# Benchtop glue dispensing robot with a wheeled glue supply

## Who needs it
Small assembly shops lay thick adhesive by hand from cartridges. Beads vary, and operators stop often to reload. They need a three-axis benchtop robot that lays programmed beads, with a feed unit for 2600 ml packs on a trolley beside it.

## Work
- Reach 300 x 300 mm, on work up to 100 mm high
- 10 kg of work and fixture; 3 kg of dispensing tool
- 500 mm/s across and along the work, 300 mm/s vertically
- Bead position repeats within 0.1 mm

## Must fit
- Packs: bore 130, outside 134, rim 148, height 214 mm
- Standard Luer needles
- Shop air, 0.4 to 0.6 MPa; nothing may exceed 0.7 MPa
- 230 V mains, 350 W
- Robot and supply side by side on 1000 mm of bench, 800 mm deep with all movement, leads aside
- Together at most 65 kg, in two units that can be lifted separately

## Use and safety
- Indoor assembly benches, daily use
- Packs are changed without tools
- One stop button cuts the drives, holds the tool up and stops the glue
- Glue also stops if air or mains fail
- The tool sinks at most 1 mm when the mains fail

## Business
- 400 a year
- Selling price about €6,000; parts and labour at most €2,500
- The maker is a small automation builder with its own machine shop
- Tooling budget €30,000 in all
- Fitters have no time to shim or square axes

# The design

## What the numbers ask for

The vertical axis is the hard one. It carries 3 kg of tool and about 1.2 kg of its own parts, so 41 N always pulls it down. The table moves 10 kg of load and about 3.7 kg of its own. These own masses are estimates, to be weighed. I plan for 3 m/s², which reaches 500 mm/s in 42 mm.

The other hard load is the glue. At 0.4 MPa a 130 mm follower needs 0.4 x 13,270 mm² = 5.3 kN.

## Main choices

| Question | Chosen | Rejected | What decides |
|---|---|---|---|
| Front-to-back motion | Table moves under a fixed bridge | Moving bridge | A bridge on guides 490 apart, with the head up to 157 off centre, needs a drive on each side. The table needs one |
| Drive | Toothed belt, 60 mm a turn | Screw, 10 mm lead | 500 mm/s is 500 rpm with the belt and 3,000 rpm with the screw, where a stepper has little torque left |
| Motors | Steppers with home sensors | Servos with encoders | The €2,500 cost limit |
| Glue pressure | Air in a tank around the pack, plus a small ram | Ram alone | At 0.4 MPa a ram alone needs a bore as wide as the pack |
| Frame | Aluminium extrusions | Welded steel | Steel at the same walls weighs 2.9 times as much, and must be machined after welding |

The moving table costs depth: its plate sweeps 600 mm. The 800 mm limit allows that.

## Three axes from one kit

All three axes share motor size, pulley, belt clamp, idler and tensioner. A 20-tooth, 3 mm pitch pulley has a pitch radius of 9.55 mm, so 0.8 N m running gives 84 N and 1.2 N m holding gives 125 N.

| Axis | Moved mass | Force at 3 m/s² | Drive gives |
|---|---|---|---|
| Y, table | 13.7 kg | 41 N | 84 N |
| X, head | 7.4 kg | 22 N | 84 N |
| Z, tool | 4.2 kg | 54 N with gravity | 84 N |

At least 30 N is left for friction, drag chain and hose.

Y runs on two 15 mm rails and X on two 12 mm rails, with four blocks each. Z has one 15 mm rail with two blocks 43 mm apart. The tool hangs 60 mm ahead of that rail, so each block takes 41 x 60 / 43 = 57 N, against ratings of several kN.

A full step is 0.3 mm, so the drivers must microstep. The belt clamp's 1.5 mm grooves wedge the belt's 1.8 mm teeth, so the joint has no play.

## Square without shims

The rails lie against machined shoulders, and so does one row of blocks on each carriage. Eighteen 5 mm dowels locate cross members, bed, uprights, beam, Z housing and fixture plate. On the Z housing, the fixture plate, both uprights' feet and the right upright's beam end, one dowel enters a close hole and the other a slot, so a pitch error cannot bind them. The left upright's holes at the beam keep 0.1 mm of play, so that it still goes on.

## Keeping the tool up

Without current, 41 N on the pulley is 0.39 N m, far more than an idle stepper resists. Only Z therefore has a brake: 1.3 N m, or 136 N at the belt. The stop button opens the feed of the drive relay, brake and air solenoid together. The board also treats a supply below 22 V as a stop, so the brake starts to fall before the drivers give up at 20 V.

## A valve that fails shut

Air under a 25 mm piston lifts a 5 mm stem by 2 mm. At 0.4 MPa it pushes 188 N, against 63 N of spring. Without air the spring shuts the valve with 48 N, while glue at 0.64 MPa lifts with only 13 N. Without current the solenoid sends air to the closing side. The stem's cone meets a replaceable acetal seat.

## Pack, tank and ram

The ram stands on the tank's lid, which saves bench width. Its 40 mm bore adds 471 N at 0.4 MPa, only about 0.03 MPa in the glue once the rod's own area is taken off; tank air does the rest. The ram's other job is to pull the follower out, with 377 N. Glue rises through the hollow rod into a fixed tube, so the hose on top stays still.

At 0.7 MPa the lid's seal, 187 mm across, carries 19 kN. With the ram's thrust, four M12 swing bolts take 5 kN each, about 59 MPa. The 6 mm shell sees 0.7 x 178 / 12 = 10 MPa.

The stroke is 224 mm. The pack rises 3 mm onto hold-downs that strip it, and the follower clears its rim by 11 mm.

## Materials and processes at 400 a year

| Pieces | Material | Process and what it asks |
|---|---|---|
| Sides, nose, bed, uprights, beam, Z housing, cover strips, end stops, valve air body, ram barrel | Aluminium 6063-T6 | Extruded; constant sections, only working faces machined |
| Carriages, cross members, fixture plate and bars, belt clamps, corner caps, valve clamp, ram caps | Aluminium 6061-T6 | Milled in few set-ups; the bars only sawn and counterbored |
| Valve plate, Z end caps | Aluminium 6061-T6 | Laser cut, drilled |
| Y end plates, upright caps | Aluminium 5052-H32 | Laser cut, drilled |
| Floor, decks, rear panel, hood, beam cover, trolley deck | Steel DC01 | Laser cut, folded where needed, coated |
| Trolley frame, air panel, tank, lid | Steel S235 | Cut; all but the lid welded, the lid turned and tapped |
| Gland, glue body, valve cap, ram piston, follower | Aluminium 6061-T6 | Turned |
| Nozzle, stem, valve piston | Stainless 303 | Turned |
| Ram rod, riser | Stainless 304 | Ground tube, threaded |
| Needle holder | Brass C360 | Turned |
| Valve seat, locating ring | Acetal | Turned |
| Tension plates, jaws; flags | Steel S235; DC01 | Laser cut |
| Spacers, hinge pins, clamp pad | Free-cutting steel | Turned |
| Valve spring; motion board | Spring steel; FR4 | Coiled; etched and placed by machine |

The extrusions need thirteen dies, counting one for the PVC strips. Both sides share a profile, as do both uprights. Motors, rails, belts, the other electrics, pendant, seals, castors and air fittings are bought.

## Leads that follow the head

X and Z cables climb the left upright. Those for Z continue in a drag chain above the beam. The 12 mm glue hose and two air tubes arch freely from the trolley to the valve. Mains leads stay in the base, along its right side.

## Building and servicing it

Y and X are assembled on the bench with their belts. Z gets its blocks and belt after its housing is hung on the X carriage. The side frame goes onto the floor, then the Y bed, the right upright, the X beam and the left upright. Nose, rear panel and decks close the base; the Z axis, valve and table follow. With the fixture plate off, both decks lift off for access to the electronics.

For a new pack, the user vents the tank, lifts the ram by its hand valve, loosens four wing nuts, swings the bolts away, lifts off the lid with its cylinder, changes the pack and closes the lid again. The ram then goes down with the bleed cock open until glue comes.

## Check against the brief

| Target | Verdict |
|---|---|
| Reach 300 x 300 x 100 | Met: travel 300 x 300 x 106, and 103 mm passes under the screw heads below the Z housing. With beam and head 5 mm lower it would be only 98. The valve hangs low enough on its plate for the needle to reach the fixture plate. Over that plate's edge bars, which are 10 mm high, the controller keeps the needle at least 11 mm above the plate |
| 10 kg and 3 kg; 500 and 300 mm/s | Met on calculated force; to be tested loaded |
| Repeat within 0.1 mm | To be tested |
| Packs and Luer needles | Met: the 134 mm pack stands in a 135 mm ring, its 148 mm rim in a 178 mm tank, 3 mm under the hold-downs; the nozzle has the 6% Luer cone |
| Air 0.4 to 0.6, limit 0.7 MPa | Met, with a relief valve on the tank that is fully open at 0.6. With air at 0.7 the ram would bring the glue to about 0.75; at 0.6 it is 0.6 x 0.75 / 0.7 = 0.64, with room for a ram that gets more pressure than the tank. The regulator is set below 0.5, the red mark on its gauge, so that the relief valve stays shut at work |
| 230 V, 350 W | Load 11 A x 24 V = 264 W, about 310 W from the mains. Voltage met: the supply takes 180 to 264 V, so it bears 230 V + 10% = 253 V. One listed for 110 to 220 V would not |
| 1000 x 800 mm of bench | Met: 760 wide at work, about 840 with the bolts swung out; 712 deep. The trolley's two front castors have brakes, without which it could roll off |
| 65 kg, two units | Met by estimate: 57.5 kg; to be weighed |
| Pack change without tools | Not yet shown. Wing nuts need no tool, but preload for 0.7 MPa takes about 0.2 x 12 mm x 5 kN = 12 N m each; if hands fall short, the wings must be longer |
| Stop button; glue stops on failure | Met by circuit, brake (136 N against 41) and spring (48 N against 13); the tool's sink on a stop is to be tested |
| Sinks at most 1 mm | To be tested; estimate 0.4 mm, or 9 ms of free fall. The limit allows 14 ms; the brake's maker must give its closing time |
| Price and cost | Not costed. Belts, steppers and the shared drive kit serve them; the parts list must be priced before release |
| Tooling €30,000 | Not costed; thirteen dies, no moulds, all to be quoted first |
| Indoor benches, daily use | Not shown; the life of belts, hose, chain and valve seat is to be worked out |
| No shimming | No shims, but squareness is to be tested: the hole and slot at the uprights' feet, 36 mm apart, and at the right upright's beam end, 67 mm apart, have 0.04 mm of play. That can tilt the bridge by 0.04 x (1/36 + 1/67) x 106 = 0.18 mm over the needle's travel. Plain holes with 0.1 mm of play would allow 0.3 mm at the feet and 0.16 mm more at the beam. The buyer must say what the beads bear; if less than 0.18 mm, the feet's dowels must stand further apart |

Weak spots still open:
- Without encoders, a lost step stays unnoticed until the next homing. If homing before each piece isn't enough for the buyer, all three motors need encoders.
- The sink depends on the brake's closing time and on the controller reacting within about 1 ms. If they are too slow, the 24 V needs a buffer.
- The beam is open at front and rear and twists slightly under the head. This must be measured with 3 kg on the tool, and worked out before the die is ordered; a rear cover screwed to the beam all along would stiffen it, and still let the X motor in.
- The tank holds about 7.3 litres. With the relief valve fully open at 6 bar that is 44 bar litres. A spare valve for 7 bar would make it 51, just over the 50 at which European pressure equipment rules become stricter, so tank and spares must be marked for 6 bar.

design.py (build123d, millimetres) builds the pieces and their assembly, and ends with product, the parts list, where each made piece names the folder of its shop programs. Its other words: bodies: what moves as one, the first standing still; joins: how the copies of a body hold; joints: a tree, each at 0 in the pose drawn; loops: pins that close a linkage; couples: gears, screws, belts and cables; springs: their two ends; cables: drawn only; order: each copy with the way it comes from, and how far; show: about six seconds of the product at work; carries: the load of its use; yearly: how many are made in a year; spec: the ratings, loads, sizes and flows of such a product; drives: what moves each axis; tools: tool points with their payload. Part 1 of 5:

FILE: design.py
"""Benchtop three-axis glue dispensing robot, with a feed unit for 2600 ml packs on a trolley."""
import math
from collections import namedtuple
from functools import cache

from build123d import *


# ---------------------------------------------------------------- threads
Thread = namedtuple("Thread", "d pitch core clear sink", defaults=(None, None))
M3, M4, M5 = Thread(3, 0.5, 2.5, 3.4, 6), Thread(4, 0.7, 3.3, 4.5, 7.5), Thread(5, 0.8, 4.2, 5.5, 9.5)
M6, M8, M12 = Thread(6, 1, 5, 6.6, 11), Thread(8, 1.25, 6.8, 9), Thread(12, 1.75, 10.2, 13)
M10_FINE, M12_FINE, M14_FINE = Thread(10, 1, 9), Thread(12, 1, 11), Thread(14, 1, 13)
M16_FINE, M18_FINE = Thread(16, 1, 15), Thread(18, 1.5, 16.5)
G1_8, G1_4, G3_8 = Thread(9.73, 0.907, 8.8), Thread(13.16, 1.337, 11.8), Thread(16.66, 1.337, 15.5)  # ISO 228 pipe threads


def mirrored(points):
    """The points and their twins across the second axis."""
    return [(side * a, b) for side in (-1, 1) for a, b in points]


def grid(firsts, seconds):
    return [(a, b) for a in firsts for b in seconds]


def ring(radius, angles):
    return [(radius * math.cos(math.radians(a)), radius * math.sin(math.radians(a))) for a in angles]


def square(side, x=0, y=0):
    return grid((x - side / 2, x + side / 2), (y - side / 2, y + side / 2))


# ---------------------------------------------------------------- base
BASE_HALF, BASE_DEPTH, BASE_TOP = 245, 550, 120
FOOT_H, SHEET = 20, 2
FLOOR_TOP = FOOT_H + SHEET
FLOOR_FRONT = -33
SIDE_H, SIDE_WALL, SIDE_LIP, SIDE_LEDGE, SIDE_FLANGE = BASE_TOP - FLOOR_TOP, 8, 23, 35, 31
SIDE_INNER = BASE_HALF - SIDE_WALL
STRIP_AT, STRIP_W, STRIP_H = 13, 8, 3  # the dark strip's middle, from the outer face
DECK_LOW, DECK_HALF = 116, BASE_HALF - SIDE_LIP - 0.5
FLANGE_X = 228
FEET_Y, FLOOR_SCREWS_Y = (60, 490), (20, 190, 360, 530)
CROSS_Y, CROSS_T, CROSS_H, CROSS_SCREWS = (22, 415), 12, 40, (7, 33)
DOWEL_D, DOWEL_L, DOWEL_IN, PRESS = 5, 12, 7, 0.02  # ISO 2338
DOWEL_TIGHT, DOWEL_CLOSE, DOWEL_FREE = DOWEL_D - PRESS, DOWEL_D + 0.03, DOWEL_D + 0.1  # its holes: pressed, in a near pair, in a far pair
DOWEL_SLOT = (DOWEL_D + 2, DOWEL_D + 0.05)  # for the other dowel of a near pair
REAR_SCREWS = mirrored([(BASE_HALF - SIDE_WALL / 2, z) for z in (35, 103)])
REAR_BEND, REAR_FLANGE_HALF = 2, BASE_HALF - SIDE_LEDGE - 2
REAR_EDGE = DECK_LOW - SHEET - REAR_BEND
DECK_REAR_SCREW, DECK_FRONT_SCREW = (150, BASE_DEPTH - 9), (215.5, 10)
DECK_SCREWS = mirrored([DECK_REAR_SCREW])
NOSE_HALF, NOSE_WALL, CAP_T = 241, 3, 4
NOSE_OUTLINE = [(0, BASE_TOP), (-14, BASE_TOP), (-45, 80), (-45, 48), (-37, 48), (-37, FOOT_H)]  # y, z
NOSE_FACE = NOSE_OUTLINE[-1][0]
NOSE_PORTS = [(-9, 114), (-39, 54)]
NOSE_SCREWS = [(x, -12) for x in (-120, 0, 120)]
LUG_SCREWS = [(8, 42), (8, 100)]  # y, z of the screws into the corner caps
BUTTON_X, BUTTON_PITCH, BUTTON_HOLE = 43, 44, 16
MANUAL_X, RESET_X, STOP_X, START_X = (BUTTON_X + k * BUTTON_PITCH for k in range(4))
ROCKER_AT, ROCKER_CUT = (183, 36), (27, 19)
ROCKER_BODY, ROCKER_TABS, TAB_SIZE, RECEPTACLE_L = 18, square(8), (0.8, 4.8, 7), 19
DSUB_AT, DSUB_CUT, DSUB_POSTS = (-195, 34), (19, 11), 25  # D-sub, shell size E
FAN_AT, FAN_SCREWS, INLET_AT, INLET_SCREWS, OUTLET_AT = (-130, 68), 50, (185, 60), 40, (115, 45)
SUPPLY_AT, SUPPLY_SCREWS = (140, 270), grid((-25, 25), (-75, 75))
DRIVERS_AT, DRIVER_SCREWS = [(-165, y) for y in (95, 220, 345)], [(0, -55), (0, 55)]
RELAY_AT, RELAY_SCREWS = (20, 300), [(0, -30), (0, 30)]
EARTH_FLOOR, EARTH_DECK, EARTH_REAR = [(205, 450), (150, 455), (-170, 455)], (165, 470), (150, 70)  # clinch studs
EARTH_NOSE, EARTH_SIDE, EARTH_STUD_L = (135, -25), (512, 50), 16
MAINS_D, CORE_D, MAINS_X, MAINS_Z, MAINS_CLIPS_Y = 6.5, 2.4, 223, FLOOR_TOP + SIDE_WALL + 5, (110, 255, 400)  # the sheathed lead
CLINCH = {M3: (4.2, 6.3, 1.5), M4: (5.4, 7.9, 2)}  # clinch nuts: shank, body, height
BOARD_AT, BOARD_SIZE, BOARD_CORNER, BOARD_T, BOARD_LIFT = (-10, 150), (110, 150), 3, 1.6, 10
BOARD_SCREWS = grid((-50, 50), (-70, 0, 70))
BOARD_PLUGS = {"Z drive": (-46, -45), "X drive": (-46, 20), "Y drive": (-46, 45), "pendant": (-25, -65), "manual": (5, -65), "reset": (17, -65), "start": (29, -65),
               "X home": (-30, 65), "Z home": (-15, 65), "brake": (0, 65), "valve": (14, 65), "Y home": (30, 65),
               "fan": (46, 48), "relay": (46, 25), "supply": (45, -20), "stop": (46, -48)}

# ---------------------------------------------------------------- linear modules: x along the travel, y across, z from the back of the floor
WEB, WALL, TROUGH = 6, 3, 16
BLOCK_TOP, CARRIAGE_T, MODULE_H, COVER_T = 41, 8, 53, 3
COVER_LOW = MODULE_H - COVER_T
TRAVEL_SPARE, BUFFER_D, BUFFER_L, BUFFER_Z = 2, 10, 10, 15.5
END_STOP_L, END_STOP_W, END_STOP_H, END_STOP_T, END_STOP_SCREW = 16, 12, 20, 6, 11
DATUM_W, DATUM_H = 2.5, 2  # the shoulders that rails and blocks lie against
MOTOR_SIDE, MOTOR_L, MOTOR_BOLTS, MOTOR_PILOT, MOTOR_SHAFT, MOTOR_FLANGE = 56.4, 56, 47.14, 38.1, 8, 5  # NEMA 23
BRAKE_L, PULLEY_HOLE = 34, 26
PULLEY_TEETH, BELT_PITCH, PULLEY_D, BELT_W, BELT_T = 20, 3, 18.34, 15, 1.3  # HTD 3M
DEGREES_A_MM = 360 / (PULLEY_TEETH * BELT_PITCH)
BELT_IN, BELT_OUT = PULLEY_D / 2, PULLEY_D / 2 + BELT_T
TENSION_T, TENSION_SCREWS, AXLE_SPACER, RACE_SPACER = 4, (18, 33), 1.5, 7.5
BEARING_BORE, BEARING_D, BEARING_W, BEARING_PRESS = 5, 13, 4, 0.015  # 695
IDLER_LOW = WEB + TENSION_T + AXLE_SPACER
IDLER_W = 2 * BEARING_W + RACE_SPACER
BELT_MID = IDLER_LOW + IDLER_W / 2
BELT_LOW = BELT_MID - BELT_W / 2
SET_SCREW_Z, CLAMP_LOW = 7.5, BELT_LOW + 1.5
CLAMP_L, CLAMP_BACK, CLAMP_H, JAW_T, FLAG_T = 26, -1, BLOCK_TOP - CLAMP_LOW, 3, 1
CLAMP_GROOVE, CLAMP_GROOVE_W, CLAMP_TEETH, BELT_SQUEEZE = 1.3, 1.5, 8, 0.2
JAW_Y = BELT_OUT - BELT_SQUEEZE
CLAMP_SCREWS, JAW_SCREWS, FLAG_SCREWS = mirrored([(4.5, 4.5)]), mirrored([(9.5, 19)]), mirrored([(5, 7)])
SENSOR_AHEAD, SENSOR_Y, SENSOR_SCREWS = 12, -0.5, (7, 14)  # it stands 2 clear of the belt's teeth
FLAG_Y = CLAMP_BACK - FLAG_T / 2

Guide = namedtuple("Guide", "name width height pitch block_w block_l total gap holes hole_depth")
MGN15 = Guide("MGN15C", 15, 10, 40, 32, 42, 16, 4, grid((-10, 10), (-12.5, 12.5)), 4)
MGN12 = Guide("MGN12C", 12, 8, 25, 27, 35, 13, 3, grid((-7.5, 7.5), (-10, 10)), 3.5)
BLOCK_SCREW_L, BLOCK_SCREW_SPARE = 8, 0.5  # a block's screws end short of the floor of its blind holes

HEAD_X, HEAD_BACK, HEAD_LOW, HEAD_H, HEAD_HALF = -131, 420, 263, 269, 43
BEAM_FRONT, BEAM_Z, BEAM_HALF, BRIDGE_BACK = 430, 392, 40, 545
BED_Z, BED_L, BED_HALF, END_T = 89, 534, 52.5, 3

Module = namedtuple("Module", "name frame body carrier travel guide rails blocks carriage clamp line motor idler home")
Y_AXIS = Module("Y", Plane((0, 0, BED_Z), (0, 1, 0), (0, 0, 1)).location, "base", "table", (-50, 250),
               MGN15, (-24, 24), 39, carriage=192, clamp=0, line=0, motor=488, idler=50, home=-1)
X_AXIS = Module("X", Plane((0, BEAM_FRONT + MODULE_H, BEAM_Z), (1, 0, 0), (0, -1, 0)).location, "base", "head", (-12, 288),
               MGN12, (-22, 22), 42.5, carriage=HEAD_X, clamp=0, line=0, motor=212, idler=-226, home=-1)
Z_AXIS = Module("Z", Plane((HEAD_X, HEAD_BACK, HEAD_LOW), (0, 0, 1), (0, -1, 0)).location, "head", "slide", (-106, 0),
               MGN15, (-12,), 21.5, carriage=185, clamp=-25, line=12, motor=216, idler=21, home=1)
AXES = (Y_AXIS, X_AXIS, Z_AXIS)


def land(axis):
    return BLOCK_TOP - axis.guide.total


def rail_ends(axis):
    reach = axis.blocks + axis.guide.block_l / 2 + TRAVEL_SPARE + BUFFER_L
    return axis.carriage + axis.travel[0] - reach, axis.carriage + axis.travel[1] + reach


def rail_holes(axis):
    """Along the rail, from its middle."""
    start, end = rail_ends(axis)
    count = int((end - start - 12) // axis.guide.pitch) + 1
    return [(k - (count - 1) / 2) * axis.guide.pitch for k in range(count)]


def rail_screws(axis):
    return grid([sum(rail_ends(axis)) / 2 + x for x in rail_holes(axis)], axis.rails)


def end_stops(axis):
    """One at each end of each rail; its x points away from the rail."""
    return [Pos(x, y, land(axis)) * Rot(0, 0, turn) for x, turn in zip(rail_ends(axis), (180, 0)) for y in axis.rails]


def end_stop_screws(axis):
    return [tuple((stop * Pos(END_STOP_SCREW, 0)).position)[:2] for stop in end_stops(axis)]


def block_screws(axis):
    """From the carriage's middle."""
    return [(x + a, y + b) for x, y in grid((-axis.blocks, axis.blocks), axis.rails) for a, b in axis.guide.holes]


def block_screw_seat(axis):
    """Their heads' height above the blocks."""
    return BLOCK_SCREW_L + BLOCK_SCREW_SPARE - axis.guide.hole_depth


def clamp_screws(axis):
    return [(axis.clamp + x, axis.line + y) for x, y in CLAMP_SCREWS]


def tension_screws(axis):
    return [(axis.idler + x, axis.line) for x in TENSION_SCREWS]


def sensor_point(axis, back=0):
    """The fork of the home sensor, or a point of its foot, which lies toward the carriage."""
    reach = axis.travel[axis.home > 0] + axis.home * (CLAMP_L / 2 + SENSOR_AHEAD - back)
    return axis.carriage + axis.clamp + reach, axis.line + SENSOR_Y


# ---------------------------------------------------------------- table
BED_SCREWS, BED_DOWELS = grid(CROSS_Y, (-11, 11)), grid(CROSS_Y, [0])
BED_PORTS, COVER_PORTS = mirrored([(44.5, 36.5)]), mirrored([(49.5, 49.5)])
SADDLE_L, SADDLE_HALF, SADDLE_H, SADDLE_STEP, SADDLE_SCREWS = 120, 64, 20, 4.5, grid((-3, 39), (-59, 59))
PLATE_AT, PLATE_SIDE, PLATE_T = (12, 223), 300, 8
PLATE_LOW = BED_Z + BLOCK_TOP + SADDLE_H
PLATE_TOP = PLATE_LOW + PLATE_T
SADDLE_DOWELS = grid([18], (-59, 59))
PLATE_SCREWS, PLATE_DOWELS = ([(-y - PLATE_AT[0], Y_AXIS.carriage + x - PLATE_AT[1]) for x, y in points] for points in (SADDLE_SCREWS, SADDLE_DOWELS))
PLATE_GRID = grid((-80, -20, 20, 80), (-120, -70, -20, 30, 80))
BAR_W, BAR_H, BAR_END = 14, 10, 10
FRONT_BAR, REAR_BAR, STOP_BAR = 164, 135, PLATE_SIDE - 2 * BAR_W - 1
BAR_X = (PLATE_SIDE - BAR_W) / 2
FRONT_BARS = [Pos(x, (FRONT_BAR - PLATE_SIDE) / 2) * Rot(0, 0, 90) for x in (-BAR_X, BAR_X)]
REAR_BARS = [Pos(x, (PLATE_SIDE - REAR_BAR) / 2) * Rot(0, 0, 90) for x in (-BAR_X, BAR_X)]
STOP_BARS = [Pos(0, y - BAR_W / 2) for y in (FRONT_BAR - PLATE_SIDE / 2, PLATE_SIDE / 2)]
BAR_SCREWS = [tuple((place * Pos(end * (length / 2 - BAR_END), 0)).position)[:2] for end in (-1, 1)
              for length, places in ((FRONT_BAR, FRONT_BARS), (REAR_BAR, REAR_BARS), (STOP_BAR, STOP_BARS)) for place in places]
KNOB_AT, PAD_D, PAD_H = (-80, 80), 28, 17
PAD_TOE, KNOB_STUD = (6, 1.5), 30
PENDANT_AT, PENDANT_L, PENDANT_T, PENDANT_EDGE, PENDANT_SEAM = (16, 78), 208, 26, 4, 10
PENDANT_SIDE = [(35, -4), (37, 22), (34, 62), (38, 92), (52, 124), (54, 150), (50, PENDANT_L - PENDANT_EDGE)]
PENDANT_SCREEN, KEY_PITCH, KEYS_Y = (72, 62, 162), (12.4, 12.8), 62
PENDANT_TILT = math.degrees(math.atan(BAR_H / (PLATE_AT[1] + FRONT_BAR - PLATE_SIDE / 2 - BAR_W - PENDANT_AT[1])))

# ---------------------------------------------------------------- bridge
UPRIGHT_T, UPRIGHT_FRONT, UPRIGHT_CAP = 25, BEAM_FRONT + COVER_T, 3
UPRIGHT_DEPTH, UPRIGHT_Y = BRIDGE_BACK - UPRIGHT_FRONT, (BRIDGE_BACK + UPRIGHT_FRONT) / 2
UPRIGHT_INNER, UPRIGHT_END = 5, 6  # walls
BEAM_TOP = BEAM_Z + BEAM_HALF
BEAM_REAR = BEAM_FRONT + MODULE_H - BRIDGE_BACK
UPRIGHT_SCREWS, UPRIGHT_DOWELS = grid((449, 529), (45, 98)), [(449, 72), (474, 98)]  # y, z
BEAM_PORTS, BEAM_DOWELS = grid((-32.5, 32.5), (14.5, -50)), mirrored([(33.5, -11)])
CABLE_HOLES_Y, BUSH_D, CHAIN_BUSH_D, CABLE_HOLE_Z = (499.5, 519), 17, 14, 72
BUSH_CLEAR = BUSH_D + 0.5  # in the side member: the long bushes pass it freely, and snap into the upright
BRIDGE_COVER_SCREWS = grid((-262, 262), (-17, 17))
UPRIGHT_CAP_SCREWS = [(0, y * (UPRIGHT_DEPTH - UPRIGHT_END) / 2) for y in (-1, 1)]
CARRIAGE_L, RISER_T, FLARE_LOW = 120, 5, MODULE_H + 1
X_RISER, X_FLARE, X_FLARE_TOP = 31, 45, BEAM_FRONT + MODULE_H - HEAD_BACK
HEAD_SCREWS, HEAD_DOWELS = grid((-25.5, 25.5), (-40, 40)), grid([-4], (-40, 40))
CHAIN_Y, CHAIN_PITCH, CHAIN_H, CHAIN_W, CHAIN_BEND_LINKS = 518, 20, 14, 22, 5
CHAIN_START, CHAIN_LYING, CHAIN_ROLLING = -184, 12, 15  # links that never leave the beam, and those that do
CHAIN_Z = BEAM_TOP + CHAIN_H / 2 + 0.5
CHAIN_FEET = [(-20, -16), (-34, -16)]  # from the end's pin
CHAIN_ENTRY = -37  # where the cables turn, from the end's pin

# ---------------------------------------------------------------- head
Z_CAP_T, Z_CAP_SCREWS, Z_COVER_SCREWS = 6, [(y, WEB / 2) for y in (-33, 0, 33)], (-18, 18)
SLIDE_HALF, SLIDE_RISER, SLIDE_OVERHANG, Z_FLARE, Z_FLARE_TOP = Z_AXIS.blocks + MGN15.block_l / 2, (-65, -15), 18, 46, 61
HOOD_T, HOOD_TOP, HOOD_H, HOOD_RIGHT, HOOD_DEPTH = 1.5, 510.5, 61.5, 22, 114  # the Z motor's cover
HOOD_SCREWS_Z, HOOD_FLANGE_X = (467, 491), 34
CHAIN_END = (HEAD_X + 30, HOOD_TOP + CHAIN_H / 2 + 0.5)
SHIELD_T, SHIELD_LOW, SHIELD_H, SHIELD_TONGUE = 6, 281, 152, 19
SHIELD_SHOULDER = (40, 61)
SHIELD_SCREWS = grid((-42, 42), (90, 118, 146))
SHIELD_FRONT = HEAD_BACK - Z_FLARE_TOP - SHIELD_T

# ---------------------------------------------------------------- valve: z from the underside of its clamp
VALVE_Y, VALVE_Z = 330, 330
COLLAR_H, COLLAR_SCREWS, PINCH_X, PINCH_SEAT, SLIT = 10, mirrored([(7, 5)]), 14, -6, 2
NOZZLE_D, NOZZLE_LOW = 20, -39
NOZZLE_BORE, ORIFICE_D, STEM_D, STEM_CONE, NOZZLE_FLATS = 8, 2.5, 5, 60, (17, 8)
STEM_LEAD, STEM_LEAD_D, STEM_SHOULDER_D = 15, 4, 4.4  # lead-ins for the stem's seals: their angle a side, and their diameters at the tip and under the piston
SEAT_Z, SEAT_D, SEAT_H, SEAT_MOUTH, SEAT_BORE, SEAT_PRESS = -31, 7, 5, 5.2, 2, 0.06
HOLDER_D, HOLDER_H, HOLDER_DEEP, HOLDER_HOLE, NEEDLE_L = 22, 10, 8.5, 6.8, 13
HOLDER_HEX, HOLDER_HEX_H = 19, 6.5
STUD_L, LUER_L, HUB_SEAT, NOZZLE_SEAL_SEAT = 6, 7.5, 4.5, 14.8
LUER_TIP = NOZZLE_LOW - STUD_L - LUER_L
GLUE_D, GLUE_H, GLUE_PORT_Z, GLUE_PORT_TURN = 44, 41, 18, -20
GLUE_FACE_D, GLUE_FACE_DEEP, GLUE_THREAD_L, INLET_WASHER_T = 20, 2.5, 12, 1  # G1/4 port to ISO 1179
GLAND_Z, GLAND_D, GLAND_H, GLAND_PILOT = COLLAR_H + GLUE_H, 28, 7, 16
GLAND_PILOT_H, WEEP_D, PACKING_D, PACKING_H, PACKING_SEAT, GLUE_CHAMBER = 3, 3, 9, 3.5, 7, (9, 28)
AIR_MOUTH, AIR_STEP = 27, 9
AIR_Z, AIR_SIDE, AIR_H, AIR_BORE, SPIGOT_H = GLAND_Z + GLAND_H, 42, 26, 25, 4
AIR_PORTS, VALVE_TIES = [(-4.5, 6.5), (4.5, 19.7)], square(24)  # y, z
VALVE_CAP_T, VALVE_PISTON_Z, VALVE_PISTON_H, STEM_LIFT = 4, AIR_Z + 9, 7, 2
SPRING_D, SPRING_WIRE, SPRING_COILS, SPRING_FREE = 16, 1.6, 3, 20  # 48 N as fitted, 63 N with the valve open
SPRING_GROOVE, SPRING_IN_PISTON, SPRING_IN_CAP = (12, 16.8), 4, 3.5
SPRING_Z = VALVE_PISTON_Z + VALVE_PISTON_H - SPRING_IN_PISTON
SPRING_L = AIR_Z + AIR_H - SPIGOT_H + SPRING_IN_CAP - SPRING_Z

# ---------------------------------------------------------------- feed unit: x and y from the tank's axis
FEED_AT = (377, 203)
TRAY_HALF, TRAY_FRONT, TRAY_REAR, TRAY_TOP, TRAY_T, TRAY_RIM = 106, -123, 254, 63, 2.5, 17
CASTORS, WHEEL_D, WELD_NUT_H = grid((-84, 84), (-97, 228)), 40, 12
TUBE, TUBE_WALL, POST_X, POST_Y, FRAME_TOP, FOOT_TUBE = 22, 1.5, 94, 240, 622, 100
AIR_PANEL_Z, AIR_PANEL_T = (130, 360), 4
SOLENOID_AT, FILTER_AT, HAND_VALVE_AT, AIR_PART_SCREWS = (10, 205), (45, 300), (-50, 310), mirrored([(14, 0)])  # x, z
TANK_D, TANK_WALL, TANK_H, TANK_FLOOR = 190, 6, 303, 8
WELD_BEVEL, WELD_FILLET = (5, TANK_FLOOR - 1), 4  # the bottom's seam: welded right through and dressed flush, with a fillet inside
TANK_TOP = TRAY_TOP + TANK_H
TAB_ANGLES, TAB_R, TAB_T = (270, 30, 150), 106, 3
BOLT_ANGLES, BOLT_R, PIN_Z, PIN_D = (45, 135, 225, 315), 110, 304, 12
LUG_T, LUG_GAP, LUG_D, EYE_W, BOLT_L = 6, 15, 30, 14, 112
WING_TURNS, WING_H = (5, 15, -10, 22), 22
LID_D, LID_T, FORK_R, FORK_W = 200, 12, 131, 40
LID_TOP = TANK_TOP + LID_T
LID_SPIGOT_D, LID_SPIGOT_H = TANK_D - 2 * TANK_WALL - 0.4, 3
LID_CORD, LID_GROOVE, LID_GROOVE_DEEP = 3, (179, 187), 2.25  # its 175 x 3 ring is stretched 2% onto the groove's inner wall
LID_LOW = TANK_TOP - LID_SPIGOT_H
VENT_AT, VENT_TURN, RELIEF_AT, TANK_AIR_AT = (-50, -28), -90, (25, -58), (-22, 62)
RAM_TURN, RAM_BORE, RAM_SIDE, RAM_TIES, BARREL_L = -45, 40, 54, square(38), 255  # the tie square is that of ISO 15552, bore 40
BOTTOM_CAP_H, TOP_CAP_H, CAP_SPIGOT, CAP_PORT_Z, CAP_DUCT = 27, 24, 3, 12, 16
CAP_GROOVE, CAP_SEAL, FACE_GROOVE = RAM_BORE + 5, (27.6, 32.4), 1.1  # for 1.5 mm cord
BARREL_LEAD, BUSH_OUTSIDE, BUSH_L, BAND_D, BAND_Z = 0.6, 23, 15, 37, (2.5, 8)
BARREL_Z = LID_TOP + BOTTOM_CAP_H
TOP_CAP_Z = BARREL_Z + BARREL_L
RAM_PISTON_H, ROD_D, ROD_BORE, ROD_THREAD, RISER_D, RISER_L = 25, 20, 12, 12, 10, 258
RAM_STROKE, RAM_UP = BARREL_L - 2 * CAP_SPIGOT - RAM_PISTON_H, 180
ROD_FLATS, FOLLOWER_FLATS, PISTON_PINS = (17, 3, 17), 36, mirrored([(13, 0)])  # for spanners
PACK_BORE, PACK_WALL, PACK_H, PACK_RIM = 130, 2, 214, 148  # 2600 ml stand 196 high
FOLLOWER_T, FOLLOWER_H, FOLLOWER_CONE, FOLLOWER_VENT, WIPER_BORE, WIPER_Z = 17, 24, 2, (40, 0), 115, (3.5, 13.5)
HOLD_R, HOLD_ANGLES, HOLD_L, HOLD_STUD, LOCATING_H = 73, (15, 135, 255), 75, 6, 36
PACK_Z = TRAY_TOP + TANK_FLOOR
FOLLOWER_Z, RAM_PISTON_Z = PACK_Z + 2 * PACK_WALL + RAM_UP, BARREL_Z + CAP_SPIGOT + RAM_UP
ROD_L = RAM_PISTON_Z - FOLLOWER_Z - FOLLOWER_H  # between its shoulders
HOSE_WRAP_D, AIR_TUBE_D, HOSE_PAIR = 13, 6, 9.5  # the wrapped glue hose, the air tube that is tied to it, and their spacing

# ---------------------------------------------------------------- frames of the sub-assemblies
(_top_y, _top_z), (_low_y, _low_z) = NOSE_OUTLINE[1:3]
SLOPE = Plane((0, (_top_y + _low_y) / 2, (_top_z + _low_z) / 2), (1, 0, 0), (0, _low_z - _top_z, _top_y - _low_y)).location
FRONT, REAR = Rot(90, 0, 0), Rot(-90, 0, 0)  # turn a part's z to the front, to the rear
PLATE = Pos(*PLATE_AT, PLATE_TOP)
PENDANT = Pos(*PENDANT_AT, PLATE_TOP) * Rot(PENDANT_TILT, 0, 0)
VALVE = Pos(HEAD_X, VALVE_Y, VALVE_Z)
FEED = Pos(*FEED_AT, 0)
RAM = FEED * Rot(0, 0, RAM_TURN)
SWINGS = [FEED * Rot(0, 0, angle) * Pos(BOLT_R, 0, PIN_Z) for angle in BOLT_ANGLES]

# ---------------------------------------------------------------- features
UP, DOWN = (Align.CENTER, Align.CENTER, Align.MIN), (Align.CENTER, Align.CENTER, Align.MAX)
CUT = Mode.SUBTRACT


def spots(way, level, points=((0, 0),)):
    """Places on the face that looks along way ("+z", "-x") at that level; points give the other two coordinates."""
    k = "xyz".index(way[1])
    normal = [int(way[0] + "1") * (i == k) for i in range(3)]
    across = (0, 1, 0) if k == 0 else (1, 0, 0)
    return [Plane((*p[:k], level, *p[k:]), across, normal).location for p in points]


def drill(places, d, depth, point=False):
    with Locations(*places):
        Cylinder(d / 2, depth, align=DOWN, mode=CUT)
        if point:
            with Locations((0, 0, -depth)):
                Cone(0, d / 2, 0.3 * d, align=DOWN, mode=CUT)


def tap(places, thread, depth, blind=True):
    drill(places, thread.d, depth)
    if blind:
        drill(places, thread.core, depth + 3 * thread.pitch, point=True)


def counterbore(places, thread, depth, sunk):
    drill(places, thread.clear, depth)
    drill(places, thread.sink, sunk)


def slot_and_hole(plane, dowels, depth):
    """Seats for a near pair of dowels: the slot, which points at the hole, clocks the piece, and the hole locates it. A negative depth goes against the plane's normal."""
    (x, y), hole = dowels
    with BuildSketch(plane) as sketch:
        with Locations((x, y)):
            SlotOverall(*DOWEL_SLOT, rotation=math.degrees(math.atan2(hole[1] - y, hole[0] - x)))
        with Locations(hole):
            Circle(DOWEL_CLOSE / 2)
    extrude(sketch.sketch, depth, dir=plane.z_dir, mode=CUT)


def groove(diameters, z, depth):
    """A ring-shaped groove in the face at z; a negative depth goes down."""
    with BuildSketch(Plane.XY.offset(z)) as sketch:
        Circle(diameters[1] / 2)
        Circle(diameters[0] / 2, mode=CUT)
    extrude(sketch.sketch, depth, mode=CUT)


def flats(across, z0, z1):
    """Two faces for a spanner."""
    for side in (-1, 1):
        block(side * across / 2, side * across, -across, across, z0, z1, CUT)


def block(x0, x1, y0, y1, z0, z1, mode=Mode.ADD):
    with Locations(((x0 + x1) / 2, (y0 + y1) / 2, (z0 + z1) / 2)):
        Box(abs(x1 - x0), abs(y1 - y0), abs(z1 - z0), mode=mode)


def rod(d, z0, z1, mode=Mode.ADD):
    with Locations((0, 0, min(z0, z1))):
        Cylinder(d / 2, abs(z1 - z0), align=UP, mode=mode)


def field(x0, x1, y0, y1, mode=Mode.ADD):
    with Locations(((x0 + x1) / 2, (y0 + y1) / 2)):
        Rectangle(abs(x1 - x0), abs(y1 - y0), mode=mode)


def outline(points, plane=Plane.XY, radius=0):
    with BuildSketch(plane) as sketch:
        with BuildLine():
            Polyline(*points, close=True)
        make_face()
        if radius:
            fillet(sketch.vertices(), radius)
    return sketch.sketch


def half_section(*points):
    """Radius and height of each corner of a turned piece; a third number chamfers that corner."""
    corners = []
    for before, here, after in zip(points[-1:] + points[:-1], points, points[1:] + points[:1]):
        at = Vector(here[:2])
        corners += [at + (Vector(to[:2]) - at).normalized() * here[2] for to in (before, after)] if len(here) > 2 else [at]
    return outline(corners, Plane.XZ)


def hexagon(across, z):
    with BuildSketch(Plane.XY.offset(z)) as sketch:
        RegularPolygon(across / 2, 6, major_radius=False)
    return sketch.sketch


def rounded(width, height, radius, plane=Plane.XY):
    with BuildSketch(plane) as sketch:
        RectangleRounded(width, height, radius)
    return sketch.sketch


def flange(start, end, out, toward, thickness, radius, leg):
    """A square bend and its leg on the sheet's edge from start to end, which lies on the bend's inner face."""
    start, out, toward = Vector(start), Vector(out), Vector(toward)
    with BuildSketch(Plane(start, out, out.cross(toward))) as section:
        with Locations((0, radius)):
            Circle(radius + thickness)
            Circle(radius, mode=CUT)
        field(0, radius + thickness, -thickness, radius, Mode.INTERSECT)
        field(radius, radius + thickness, radius, leg)
    extrude(section.sketch, (Vector(end) - start).length, dir=(Vector(end) - start).normalized())


def shifted(points, at):
    return [(x + at[0], y + at[1]) for x, y in points]


# ================================================================ base
FLOOR_SCREWS = mirrored([(FLANGE_X, y) for y in FLOOR_SCREWS_Y])
FEET = mirrored([(FLANGE_X, y) for y in FEET_Y])
CROSS_LOW = BED_Z - CROSS_H
CROSS_DOWELS = grid(CROSS_Y, [CROSS_LOW + CROSS_H / 2])
ELECTRICS_SCREWS = [p for at in DRIVERS_AT for p in shifted(DRIVER_SCREWS, at)] + shifted(RELAY_SCREWS, RELAY_AT)
INLET_EARS = shifted(mirrored([(INLET_SCREWS / 2, 0)]), INLET_AT)


def make_floor_plate():
    with BuildPart() as part:
        with BuildSketch() as blank:
            field(-BASE_HALF, BASE_HALF, 0, BASE_DEPTH)
            field(1 - NOSE_HALF, NOSE_HALF - 1, FLOOR_FRONT, 0)
            with Locations((0, Y_AXIS.motor), (SUPPLY_AT[0], 120)):
                with GridLocations(10, 1, 9, 1):
                    SlotOverall(50, 4, rotation=90, mode=CUT)  # air inlets
        extrude(amount=SHEET)
        drill(spots("+z", SHEET, FLOOR_SCREWS + NOSE_SCREWS + shifted(SUPPLY_SCREWS, SUPPLY_AT)), M4.clear, SHEET)
        drill(spots("+z", SHEET, FEET), M8.clear, SHEET)
        drill(spots("+z", SHEET, shifted(BOARD_SCREWS, BOARD_AT)), 4.2, SHEET)  # for clinch standoffs
        drill(spots("+z", SHEET, ELECTRICS_SCREWS), CLINCH[M4][0], SHEET)
        drill(spots("+z", SHEET, EARTH_FLOOR), M4.d, SHEET)
    return part.part


def side_member(cables):
    """The right one, from its outer face and its underside."""
    ledge = DECK_LOW - FLOOR_TOP
    lifted = lambda points: [(y, z - FLOOR_TOP) for y, z in points]
    with BuildPart() as part:
        with BuildSketch(Plane.XZ) as section:
            field(-SIDE_WALL, 0, 0, SIDE_H)
            field(-SIDE_LIP, 0, SIDE_H - SIDE_WALL, SIDE_H)
            field(-SIDE_FLANGE, 0, 0, SIDE_WALL)
            field(-STRIP_AT - STRIP_W / 2, -STRIP_AT + STRIP_W / 2, SIDE_H - STRIP_H, SIDE_H, CUT)
            field(-SIDE_LEDGE, 0, SIDE_H - SIDE_WALL, ledge)  # carries the deck
            fillet(section.vertices().group_by(Axis.X)[-1].sort_by(Axis.Y)[-1], 2)
        extrude(amount=-BASE_DEPTH)
        tap(spots("-z", 0, [(FLANGE_X - BASE_HALF, y) for y in FLOOR_SCREWS_Y]), M4, SIDE_WALL, blind=False)
        tap(spots("-z", 0, [(FLANGE_X - BASE_HALF, y) for y in FEET_Y]), M8, SIDE_WALL, blind=False)
        tap(spots("+x", 0, lifted(UPRIGHT_SCREWS)), M6, SIDE_WALL, blind=False)
        drill(spots("+x", 0, lifted(UPRIGHT_DOWELS + CROSS_DOWELS)), DOWEL_TIGHT, SIDE_WALL)
        drill(spots("+x", 0, lifted([EARTH_SIDE])), M4.d - PRESS, SIDE_WALL)
        tap(spots("+z", ledge, shifted([DECK_FRONT_SCREW], (-BASE_HALF, 0))), M4, SIDE_WALL, blind=False)
        counterbore(spots("+x", 0, lifted(grid(CROSS_Y, [CROSS_LOW + z for z in CROSS_SCREWS]))), M5, SIDE_WALL, 5)
        counterbore(spots("+x", 0, lifted(LUG_SCREWS)), M4, SIDE_WALL, 4)
        tap(spots("+y", BASE_DEPTH, [(x - BASE_HALF, z) for x, z in lifted(REAR_SCREWS) if x > 0]), M4, 10)
        if cables:
            drill(spots("+x", 0, lifted(grid(CABLE_HOLES_Y, [CABLE_HOLE_Z]))), BUSH_CLEAR, SIDE_WALL)
    return part.part


def make_right_side():
    return side_member(cables=False)


def make_left_side():
    with BuildPart() as part:
        add(mirror(side_member(cables=True), Plane.YZ, mode=Mode.PRIVATE))
    return part.part


def make_slot_strip():
    with BuildPart() as part:
        extrude(rounded(STRIP_W - 0.1, STRIP_H - 0.2, 0.5, Plane.XZ.shift_origin((0, 0, STRIP_H / 2 - 0.1))), -BASE_DEPTH)
    return part.part


def make_cross_member():
    with BuildPart() as part:
        Box(2 * SIDE_INNER, CROSS_T, CROSS_H, align=UP)
        for way, x in (("-x", -SIDE_INNER), ("+x", SIDE_INNER)):
            tap(spots(way, x, grid([0], CROSS_SCREWS)), M5, 14)
            drill(spots(way, x, [(0, CROSS_H / 2)]), DOWEL_FREE, DOWEL_IN, point=True)
        drill(spots("+z", CROSS_H), DOWEL_TIGHT, DOWEL_IN + 1, point=True)
        tap(spots("+z", CROSS_H, [(y, 0) for x, y in BED_SCREWS if x == CROSS_Y[0]]), M5, 12)
    return part.part


def make_deck():
    """The panel right of the Y bed; turned over, it is the left one. Each lifts off its ledges."""
    with BuildPart() as part:
        with BuildSketch() as blank:
            field(BED_HALF + 0.5, DECK_HALF, 0, BASE_DEPTH + SHEET)
            fillet(blank.vertices(), 1)
        extrude(amount=SHEET)
        drill(spots("+z", SHEET, (DECK_FRONT_SCREW, DECK_REAR_SCREW)), M4.clear, SHEET)
        drill(spots("+z", SHEET, [EARTH_DECK]), M4.d, SHEET)
    return part.part


def make_rear_panel():
    """From its inner face; heights from the bench."""
    with BuildPart() as part:
        with BuildSketch(Plane.XZ) as blank:
            field(-BASE_HALF, BASE_HALF, FOOT_H, REAR_EDGE)
            with Locations(INLET_AT):
                RectangleRounded(28, 32, 2, mode=CUT)
            with Locations(FAN_AT):
                for x, length in ((0, 54), (8, 50), (16, 42), (24, 22)):
                    with Locations(*{(x, 0), (-x, 0)}):
                        SlotOverall(length, 5, rotation=90, mode=CUT)
            with Locations((0, FAN_AT[1])):
                with GridLocations(10, 1, 13, 1):
                    SlotOverall(50, 4, rotation=90, mode=CUT)
        extrude(amount=-SHEET)
        flange((-REAR_FLANGE_HALF, 0, REAR_EDGE), (REAR_FLANGE_HALF, 0, REAR_EDGE), (0, 0, 1), (0, -1, 0), SHEET, REAR_BEND, 15.5)
        drill(spots("+y", SHEET, REAR_SCREWS + square(FAN_SCREWS, *FAN_AT)), M4.clear, SHEET)
        drill(spots("+y", SHEET, [OUTLET_AT]), 12.2, SHEET)
        drill(spots("+y", SHEET, [EARTH_REAR]), M4.d, SHEET)
        drill(spots("+y", SHEET, INLET_EARS), CLINCH[M3][0], SHEET)
        drill(spots("+z", DECK_LOW, [(x, y - BASE_DEPTH) for x, y in DECK_SCREWS]), CLINCH[M4][0], SHEET)
    return part.part


def make_nose():
    """The sloping front panel; heights from the bench."""
    with BuildPart() as part:
        with BuildSketch(Plane.YZ) as section:
            add(outline(NOSE_OUTLINE + [(20, FOOT_H), (20, BASE_TOP)]))
            inner = offset(outline([(20, BASE_TOP)] + NOSE_OUTLINE[1:-1] + [(NOSE_FACE, 0), (20, 0)]), -NOSE_WALL, kind=Kind.INTERSECTION, mode=Mode.PRIVATE)
            add(inner, mode=CUT)
            field(0, 30, 0, BASE_TOP, CUT)
            field(NOSE_FACE, 0, FLOOR_TOP, FLOOR_TOP + NOSE_WALL)
            with Locations(*NOSE_PORTS):
                Circle(4.5)
                Circle(M4.core / 2, mode=CUT)
            fillet([v for v in section.vertices() if any(math.dist((v.X, v.Y), p) < 0.01 for p in NOSE_OUTLINE[1:4])], 2)
        extrude(amount=NOSE_HALF, both=True)
        drill([SLOPE * Pos(x, 0) for x in (MANUAL_X, RESET_X, STOP_X, START_X)], BUTTON_HOLE, NOSE_WALL + 1)
        for (x, z), size in ((ROCKER_AT, ROCKER_CUT), (DSUB_AT, DSUB_CUT)):
            extrude(rounded(*size, 2.5, Plane((x, NOSE_FACE, z), (1, 0, 0), (0, 1, 0))), NOSE_WALL + 1, mode=CUT)
        tap(spots("-y", NOSE_FACE, shifted(mirrored([(DSUB_POSTS / 2, 0)]), DSUB_AT)), M3, NOSE_WALL, blind=False)
        drill(spots("-z", FLOOR_TOP, NOSE_SCREWS), CLINCH[M4][0], NOSE_WALL)
        drill(spots("-z", FLOOR_TOP, [EARTH_NOSE]), M4.d - PRESS, NOSE_WALL)
        for way, x in (("-x", -NOSE_HALF), ("+x", NOSE_HALF)):
            tap(spots(way, x, NOSE_PORTS), M4, 12, blind=False)
    return part.part


def make_right_corner_cap():
    """From its inner face; heights from the bench. Its lug reaches behind the side member's wall."""
    lug_out, lug_low, lug_top = SIDE_INNER - NOSE_HALF, 34, 106
    with BuildPart() as part:
        extrude(outline(NOSE_OUTLINE + [(0, FOOT_H)], Plane.YZ, 2), CAP_T, dir=(1, 0, 0))
        with BuildSketch(Plane.YZ) as root:
            field(-8, 0, lug_low, lug_top)
        extrude(amount=lug_out - 8)
        block(lug_out - 8, lug_out, 0, 14, lug_low, lug_top)
        drill(spots("+x", CAP_T, NOSE_PORTS), M4.clear, CAP_T)
        tap(spots("+x", lug_out, LUG_SCREWS), M4, 8, blind=False)
    return part.part


def make_left_corner_cap():
    with BuildPart() as part:
        add(mirror(make_right_corner_cap(), Plane.YZ, mode=Mode.PRIVATE))
    return part.part


def make_motion_board():
    with BuildPart() as part:
        extrude(rounded(*BOARD_SIZE, BOARD_CORNER), BOARD_T)
        drill(spots("+z", BOARD_T, BOARD_SCREWS), 3.2, BOARD_T)
    return part.part


# ================================================================ what the three modules share
def rail_land(axis, inner, outer):
    """In a section: the hollow shelf from inner to outer, the raised seat of its rail, and the shoulder that the rail is pushed against."""
    top = land(axis)
    field(inner, outer, WEB, top - 1)
    field(inner + math.copysign(WALL, outer - inner), outer - math.copysign(WALL, outer - inner), WEB, top - 6, CUT)
    rail = min(axis.rails, key=lambda y: abs(y - (inner + outer) / 2))
    field(rail - axis.guide.width / 2, rail + axis.guide.width / 2, top - 1, top)
    field(rail + axis.guide.width / 2, rail + axis.guide.width / 2 + DATUM_W, top - 1, top + DATUM_H)


def drive_holes(axis):
    """In a module's profile: what its rails, motor, idler and sensor need."""
    tap(spots("+z", land(axis), rail_screws(axis)), M3, 6, blind=False)
    tap(spots("+z", land(axis), end_stop_screws(axis)), M5, 6, blind=False)
    tap(spots("+z", WEB, tension_screws(axis)), M4, WEB, blind=False)
    drill(spots("+z", WEB, [(axis.idler, axis.line)]), 11, 3.5)  # room for the axle's tip
    tap(spots("+z", WEB, [sensor_point(axis, x) for x in SENSOR_SCREWS]), M3, WEB, blind=False)
    drill(spots("+z", WEB, [sensor_point(axis)]), 5.5, WEB)
    tap(spots("-z", 0, square(MOTOR_BOLTS, axis.motor, axis.line)), M4, WEB, blind=False)
    drill(spots("-z", 0, [(axis.motor, axis.line)]), PULLEY_HOLE, WEB)
    drill(spots("-z", 0, [(axis.motor, axis.line)]), MOTOR_PILOT + 0.1, 2)  # NEMA 23 pilot


def carriage_seat(axis, half):
    """Under a carriage: the shoulder for one row of its blocks; and the holes for blocks and belt clamp."""
    edge = axis.rails[0] + axis.guide.block_w / 2
    block(-half, half, edge, edge + DATUM_W, -DATUM_H, 0)
    counterbore(spots("+z", CARRIAGE_T, block_screws(axis)), M3, CARRIAGE_T, CARRIAGE_T - block_screw_seat(axis))
    counterbore(spots("+z", CARRIAGE_T, clamp_screws(axis)), M4, CARRIAGE_T, 4.5)


def flared_risers(half, flare, top, start, end, overhang=0):
    """Two ribs that pass the slots beside a cover strip, and widen in front of it."""
    for side in (-1, 1):
        block(start, end, side * half, side * (half - RISER_T), 0, top - BLOCK_TOP)
        block(start - overhang, end, side * (half - RISER_T), side * flare, FLARE_LOW - BLOCK_TOP, top - BLOCK_TOP)


def cover_section(half, grooves):
    with BuildSketch() as section:
        with Locations((0, COVER_T / 2)):
            RectangleRounded(2 * half, COVER_T, 0.8)
        for y in grooves:
            field(y - 1, y + 1, COVER_T - 0.4, COVER_T, CUT)
    return section.sketch


def spacer(length):
    with BuildPart() as part:
        rod(7.4, 0, length)
        rod(BEARING_BORE + 0.2, 0, length, CUT)
    return part.part


def make_axle_spacer():
    return spacer(AXLE_SPACER)


def make_race_spacer():
    return spacer(RACE_SPACER)


def make_tension_plate():
    with BuildPart() as part:
        with BuildSketch() as blank:
            field(-12, TENSION_SCREWS[-1] + 9, -12, 12)
            fillet(blank.vertices(), 3)
            with Locations(*grid(TENSION_SCREWS, [0])):
                SlotOverall(9.5, M4.clear, mode=CUT)
        extrude(amount=TENSION_T)
        tap(spots("+z", TENSION_T), M5, TENSION_T, blind=False)
    return part.part


def make_end_stop():
    """Butts on its rail's end, and holds a buffer over the rail, head on to the carriage."""
    section = [(0, 0), (END_STOP_L, 0), (END_STOP_L, END_STOP_T), (END_STOP_T, END_STOP_T), (END_STOP_T, END_STOP_H), (0, END_STOP_H)]
    with BuildPart() as part:
        extrude(outline(section, Plane.XZ, 0.5), END_STOP_W / 2, both=True)
        drill(spots("+z", END_STOP_T, [(END_STOP_SCREW, 0)]), M5.clear, END_STOP_T)
        tap(spots("-x", 0, [(0, BUFFER_Z)]), M4, END_STOP_T, blind=False)
    return part.part


def make_belt_clamp():
    """Its seat is shallower than the belt's back, and its grooves narrower than the 1.8 teeth: the jaw wedges them in without play."""
    with BuildPart() as part:
        block(-CLAMP_L / 2, CLAMP_L / 2, CLAMP_BACK, JAW_Y, 0, CLAMP_H)
        block(-CLAMP_L / 2, CLAMP_L / 2, BELT_IN, JAW_Y, 0, BELT_W - 0.5, CUT)
        with BuildSketch(Plane.XZ.offset(-BELT_IN)):
            with Locations((0, BELT_W / 2 - 1.5)), GridLocations(BELT_PITCH, 1, CLAMP_TEETH, 1):
                SlotOverall(BELT_W + 2, CLAMP_GROOVE_W, rotation=90)
        extrude(amount=CLAMP_GROOVE, mode=CUT)
        tap(spots("+z", CLAMP_H, CLAMP_SCREWS), M4, 8)
        tap(spots("+y", JAW_Y, JAW_SCREWS), M3, 6)
        tap(spots("-y", CLAMP_BACK, FLAG_SCREWS), M3, 5.8)
    return part.part


def make_clamp_jaw():
    with BuildPart() as part:
        extrude(rounded(CLAMP_L, CLAMP_H - 2, 2, Plane.XY.shift_origin((0, CLAMP_H / 2 - 1, 0))), JAW_T)
        drill(spots("+z", JAW_T, JAW_SCREWS), M3.clear, JAW_T)
    return part.part


def make_home_flag():
    with BuildPart() as part:
        with BuildSketch() as blank:
            field(-11, CLAMP_L / 2 + SENSOR_AHEAD + 2, -5, 5)
            fillet(blank.vertices(), 1.5)
            with Locations(*[(x, 0) for x, z in FLAG_SCREWS]):
                SlotOverall(6, M3.clear, mode=CUT)
        extrude(amount=FLAG_T / 2, both=True)
    return part.part


# ================================================================ Y axis and table
def make_y_bed():
    ledge = DECK_LOW - BED_Z
    with BuildPart() as part:
        with BuildSketch(Plane.YZ.offset(END_T)) as section:
            field(0, BED_HALF, 0, WEB)
            rail_land(Y_AXIS, TROUGH, BED_HALF)
            field(BED_HALF - WALL, BED_HALF, 0, BLOCK_TOP - 1)
            field(BED_PORTS[1][0] - 3.5, BED_HALF, BED_PORTS[1][1] - 3.5, BLOCK_TOP - 1)
            field(BED_HALF, BED_HALF + 6, ledge - WALL, ledge)  # carries the deck
            mirror(about=Plane.YZ)
        extrude(amount=BED_L - 2 * END_T)
        drive_holes(Y_AXIS)
        drill(spots("+z", WEB, BED_SCREWS), M5.clear, WEB)
        drill(spots("+z", WEB, BED_DOWELS), DOWEL_FREE, WEB)
        for way, x in (("-x", END_T), ("+x", BED_L - END_T)):
            tap(spots(way, x, BED_PORTS), M3, 9)
    return part.part


def make_y_end_plate():
    with BuildPart() as part:
        extrude(rounded(2 * BED_HALF, MODULE_H, 2.5, Plane.YZ.shift_origin((0, 0, MODULE_H / 2))), END_T)
        drill(spots("+x", END_T, BED_PORTS + COVER_PORTS), M3.clear, END_T)
    return part.part

def make_y_cover():
    ports = [(y, z - COVER_LOW) for y, z in COVER_PORTS]
    with BuildPart() as part:
        with BuildSketch(Plane.YZ.offset(END_T)):
            add(cover_section(BED_HALF, range(-36, 37, 18)))
            with Locations(*[(y, z + 0.25) for y, z in ports]):
                RectangleRounded(6, 6.5, 0.8)
        extrude(amount=BED_L - 2 * END_T)
        for way, x in (("-x", END_T), ("+x", BED_L - END_T)):
            tap(spots(way, x, ports), M3, 9)
    return part.part


def make_saddle():
    riser, bead = BED_HALF + 1.5, COVER_PORTS[1][0] - 4
    with BuildPart() as part:
        section = [(SADDLE_HALF, 0), (SADDLE_HALF, SADDLE_H), (riser, SADDLE_H), (riser, SADDLE_STEP), (bead, SADDLE_STEP), (bead, CARRIAGE_T)]
        extrude(outline(section + [(-y, z) for y, z in section[::-1]], Plane.YZ), SADDLE_L / 2, both=True)
        carriage_seat(Y_AXIS, SADDLE_L / 2)
        drill(spots("+z", SADDLE_H, SADDLE_DOWELS), DOWEL_TIGHT, SADDLE_H)
        tap(spots("+z", SADDLE_H, SADDLE_SCREWS), M5, 11)
    return part.part


def make_fixture_plate():
    with BuildPart() as part:
        Box(PLATE_SIDE, PLATE_SIDE, PLATE_T, align=DOWN)
        counterbore(spots("+z", 0, PLATE_SCREWS), M5, PLATE_T, 5.2)
        slot_and_hole(Plane.XY, PLATE_DOWELS, -PLATE_T)
        tap(spots("+z", 0, PLATE_GRID), M5, PLATE_T, blind=False)
        tap(spots("+z", 0, BAR_SCREWS), M4, PLATE_T, blind=False)
    return part.part


def fixture_bar(length):
    with BuildPart() as part:
        Box(length, BAR_W, BAR_H, align=UP)
        counterbore(spots("+z", BAR_H, mirrored([(length / 2 - BAR_END, 0)])), M4, BAR_H, 4.5)
    return part.part


def make_front_bar():
    return fixture_bar(FRONT_BAR)


def make_rear_bar():
    return fixture_bar(REAR_BAR)


def make_stop_bar():
    return fixture_bar(STOP_BAR)


def make_clamp_pad():
    """The step at its back is a toe that lies on the work, and the far edge is then its heel; the wide hole lets it tilt."""
    with BuildPart() as part:
        revolve(half_section((M6.clear / 2, 0), (PAD_D / 2, 0, 0.5), (PAD_D / 2, 11), (9, PAD_H), (M6.clear / 2, PAD_H, 0.3)), Axis.Z)
        block(-PAD_D, PAD_D, PAD_D / 2 - PAD_TOE[0], PAD_D, 0, PAD_TOE[1], CUT)
    return part.part


# ================================================================ bridge
def upright(cables):
    """The right one, from the middle of its inner face; heights from the bench."""
    half, top = UPRIGHT_DEPTH / 2, BEAM_TOP - UPRIGHT_CAP
    own = lambda points: [(y - UPRIGHT_Y, z) for y, z in points]
    beam_screws, beam_dowels = (own([(BEAM_FRONT + MODULE_H - z, BEAM_Z + y) for y, z in points]) for points in (BEAM_PORTS, BEAM_DOWELS))
    cover_screws = [(x - BASE_HALF, BEAM_Z + z) for x, z in BRIDGE_COVER_SCREWS if x > 0]
    with BuildPart() as part:
        with BuildSketch(Plane.XY.offset(FOOT_H)) as section:
            field(0, UPRIGHT_T, -half, half)
            for side in (-1, 1):
                field(UPRIGHT_INNER, UPRIGHT_T - WALL, side * WALL / 2, side * (half - UPRIGHT_END), CUT)
            fillet(section.vertices(), 1)
            for y in (-16, 16):
                field(0, 1, y - 9, y + 9, CUT)
        extrude(amount=top - FOOT_H)
        for thread, points in ((M6, own(UPRIGHT_SCREWS)), (M4, beam_screws)):
            drill(spots("+x", UPRIGHT_T, points), thread.sink, WALL)
            drill(spots("+x", UPRIGHT_INNER, points), thread.clear, UPRIGHT_INNER)
        slot_and_hole(Plane.YZ, own(UPRIGHT_DOWELS), UPRIGHT_INNER)
        if cables:  # the left one goes on last, and so stays free at the beam
            drill(spots("-x", 0, beam_dowels), DOWEL_FREE, UPRIGHT_INNER)
        else:
            slot_and_hole(Plane.YZ, beam_dowels, UPRIGHT_INNER)
        for way, y in (("-y", -half), ("+y", half)):
            tap(spots(way, y, cover_screws), M3, UPRIGHT_END, blind=False)
        tap(spots("+z", top, shifted(UPRIGHT_CAP_SCREWS, (UPRIGHT_T / 2, 0))), M3, 7)
        if cables:
            drill(spots("-x", 0, own(grid(CABLE_HOLES_Y, (CABLE_HOLE_Z, BEAM_Z)))), BUSH_D, UPRIGHT_INNER)
    return part.part


def make_right_upright():
    return upright(cables=False)


def make_left_upright():
    with BuildPart() as part:
        add(mirror(upright(cables=True), Plane.YZ, mode=Mode.PRIVATE))
    return part.part


def make_upright_cap():
    with BuildPart() as part:
        extrude(rounded(UPRIGHT_T, UPRIGHT_DEPTH, 1), UPRIGHT_CAP)
        drill(spots("+z", UPRIGHT_CAP, UPRIGHT_CAP_SCREWS), 3.2, UPRIGHT_CAP)
    return part.part


def make_beam():
    chain = (CHAIN_START, BEAM_FRONT + MODULE_H - CHAIN_Y)
    with BuildPart() as part:
        with BuildSketch(Plane.YZ) as section:
            field(0, BEAM_HALF, 0, WEB)
            rail_land(X_AXIS, TROUGH, BEAM_HALF)
            field(BEAM_HALF - WALL, BEAM_HALF, BEAM_REAR, MODULE_H)
            for y, z in BEAM_PORTS[2:]:
                field(y, BEAM_HALF, z - 3.8, z + 3.8)
            with Locations(*BEAM_PORTS[2:]):
                Circle(3.8)
                Circle(M4.core / 2, mode=CUT)
            for y, z in BEAM_DOWELS[1:]:
                field(y, BEAM_HALF, z - 4.5, z + 4.5)
            with Locations(*BEAM_DOWELS[1:]):
                Circle(4.5)
            mirror(about=Plane.YZ)
        extrude(amount=BASE_HALF, both=True)
        drive_holes(X_AXIS)
        for way, x in (("-x", -BASE_HALF), ("+x", BASE_HALF)):
            tap(spots(way, x, BEAM_PORTS), M4, 18, blind=False)
            drill(spots(way, x, BEAM_DOWELS), DOWEL_TIGHT, DOWEL_IN + 1.5, point=True)
        drill(spots("+y", BEAM_HALF, [(chain[0] + CHAIN_ENTRY, chain[1])]), CHAIN_BUSH_D, WALL)
        tap(spots("+y", BEAM_HALF, [(chain[0] + x, chain[1] - y) for x, y in CHAIN_FEET]), M3, WALL, blind=False)
    return part.part


def make_x_cover():
    with BuildPart() as part:
        with BuildSketch(Plane.YZ):
            add(cover_section(BEAM_HALF - 9, (-10, -5, 0, 5, 10)))
        extrude(amount=BASE_HALF + UPRIGHT_T, both=True)
        drill(spots("+z", COVER_T, BRIDGE_COVER_SCREWS), M3.clear, COVER_T)
    return part.part


def make_beam_cover():
    with BuildPart() as part:
        with BuildSketch():
            RectangleRounded(2 * (BASE_HALF + UPRIGHT_T), 2 * BEAM_HALF, 2)
            with Locations((X_AXIS.motor - 15, 0)), GridLocations(10, 1, 8, 1):
                SlotOverall(44, 4, rotation=90, mode=CUT)
        extrude(amount=HOOD_T)
        drill(spots("+z", HOOD_T, BRIDGE_COVER_SCREWS), M3.clear, HOOD_T)
    return part.part


def make_x_carriage():
    half = BEAM_HALF - WALL - 0.5
    with BuildPart() as part:
        Box(CARRIAGE_L, 2 * half, CARRIAGE_T, align=UP)
        flared_risers(half, X_FLARE, X_FLARE_TOP, -X_RISER, X_RISER)
        carriage_seat(X_AXIS, CARRIAGE_L / 2)
        drill(spots("+z", X_FLARE_TOP - BLOCK_TOP, HEAD_DOWELS), DOWEL_TIGHT, X_FLARE_TOP - FLARE_LOW)
        tap(spots("+z", X_FLARE_TOP - BLOCK_TOP, HEAD_SCREWS), M4, X_FLARE_TOP - FLARE_LOW, blind=False)
    return part.part


# ================================================================ head
HOUSING_SCREWS, HOUSING_DOWELS = ([(BEAM_Z + y - HEAD_LOW, -x) for x, y in points] for points in (HEAD_SCREWS, HEAD_DOWELS))
SLIDE_SCREWS = [(SHIELD_LOW + z - HEAD_LOW - Z_AXIS.carriage, x) for x, z in SHIELD_SCREWS]


def make_z_housing():
    rail = Z_AXIS.rails[0]
    with BuildPart() as part:
        with BuildSketch(Plane.YZ.offset(Z_CAP_T)) as section:
            field(-HEAD_HALF, HEAD_HALF, 0, MODULE_H)
            fillet(section.vertices(), 1)
            field(WALL - HEAD_HALF, HEAD_HALF - WALL, WEB, MODULE_H, CUT)
            rail_land(Z_AXIS, rail - 8.5, rail + MGN15.width / 2 + DATUM_W)
        extrude(amount=HEAD_H - 2 * Z_CAP_T)
        drive_holes(Z_AXIS)
        drill(spots("+z", WEB, HOUSING_SCREWS), M4.clear, WEB)
        slot_and_hole(Plane.XY.offset(WEB), HOUSING_DOWELS, -WEB)
        for way, x in (("-x", Z_CAP_T), ("+x", HEAD_H - Z_CAP_T)):
            tap(spots(way, x, Z_CAP_SCREWS), M3, 8)
        tap(spots("+y", HEAD_HALF, [(z - HEAD_LOW, WEB / 2) for z in HOOD_SCREWS_Z]), M3, 7.5)
        tap(spots("-z", 0, [(z - HEAD_LOW, -HOOD_FLANGE_X) for z in HOOD_SCREWS_Z]), M3, WEB, blind=False)
    return part.part
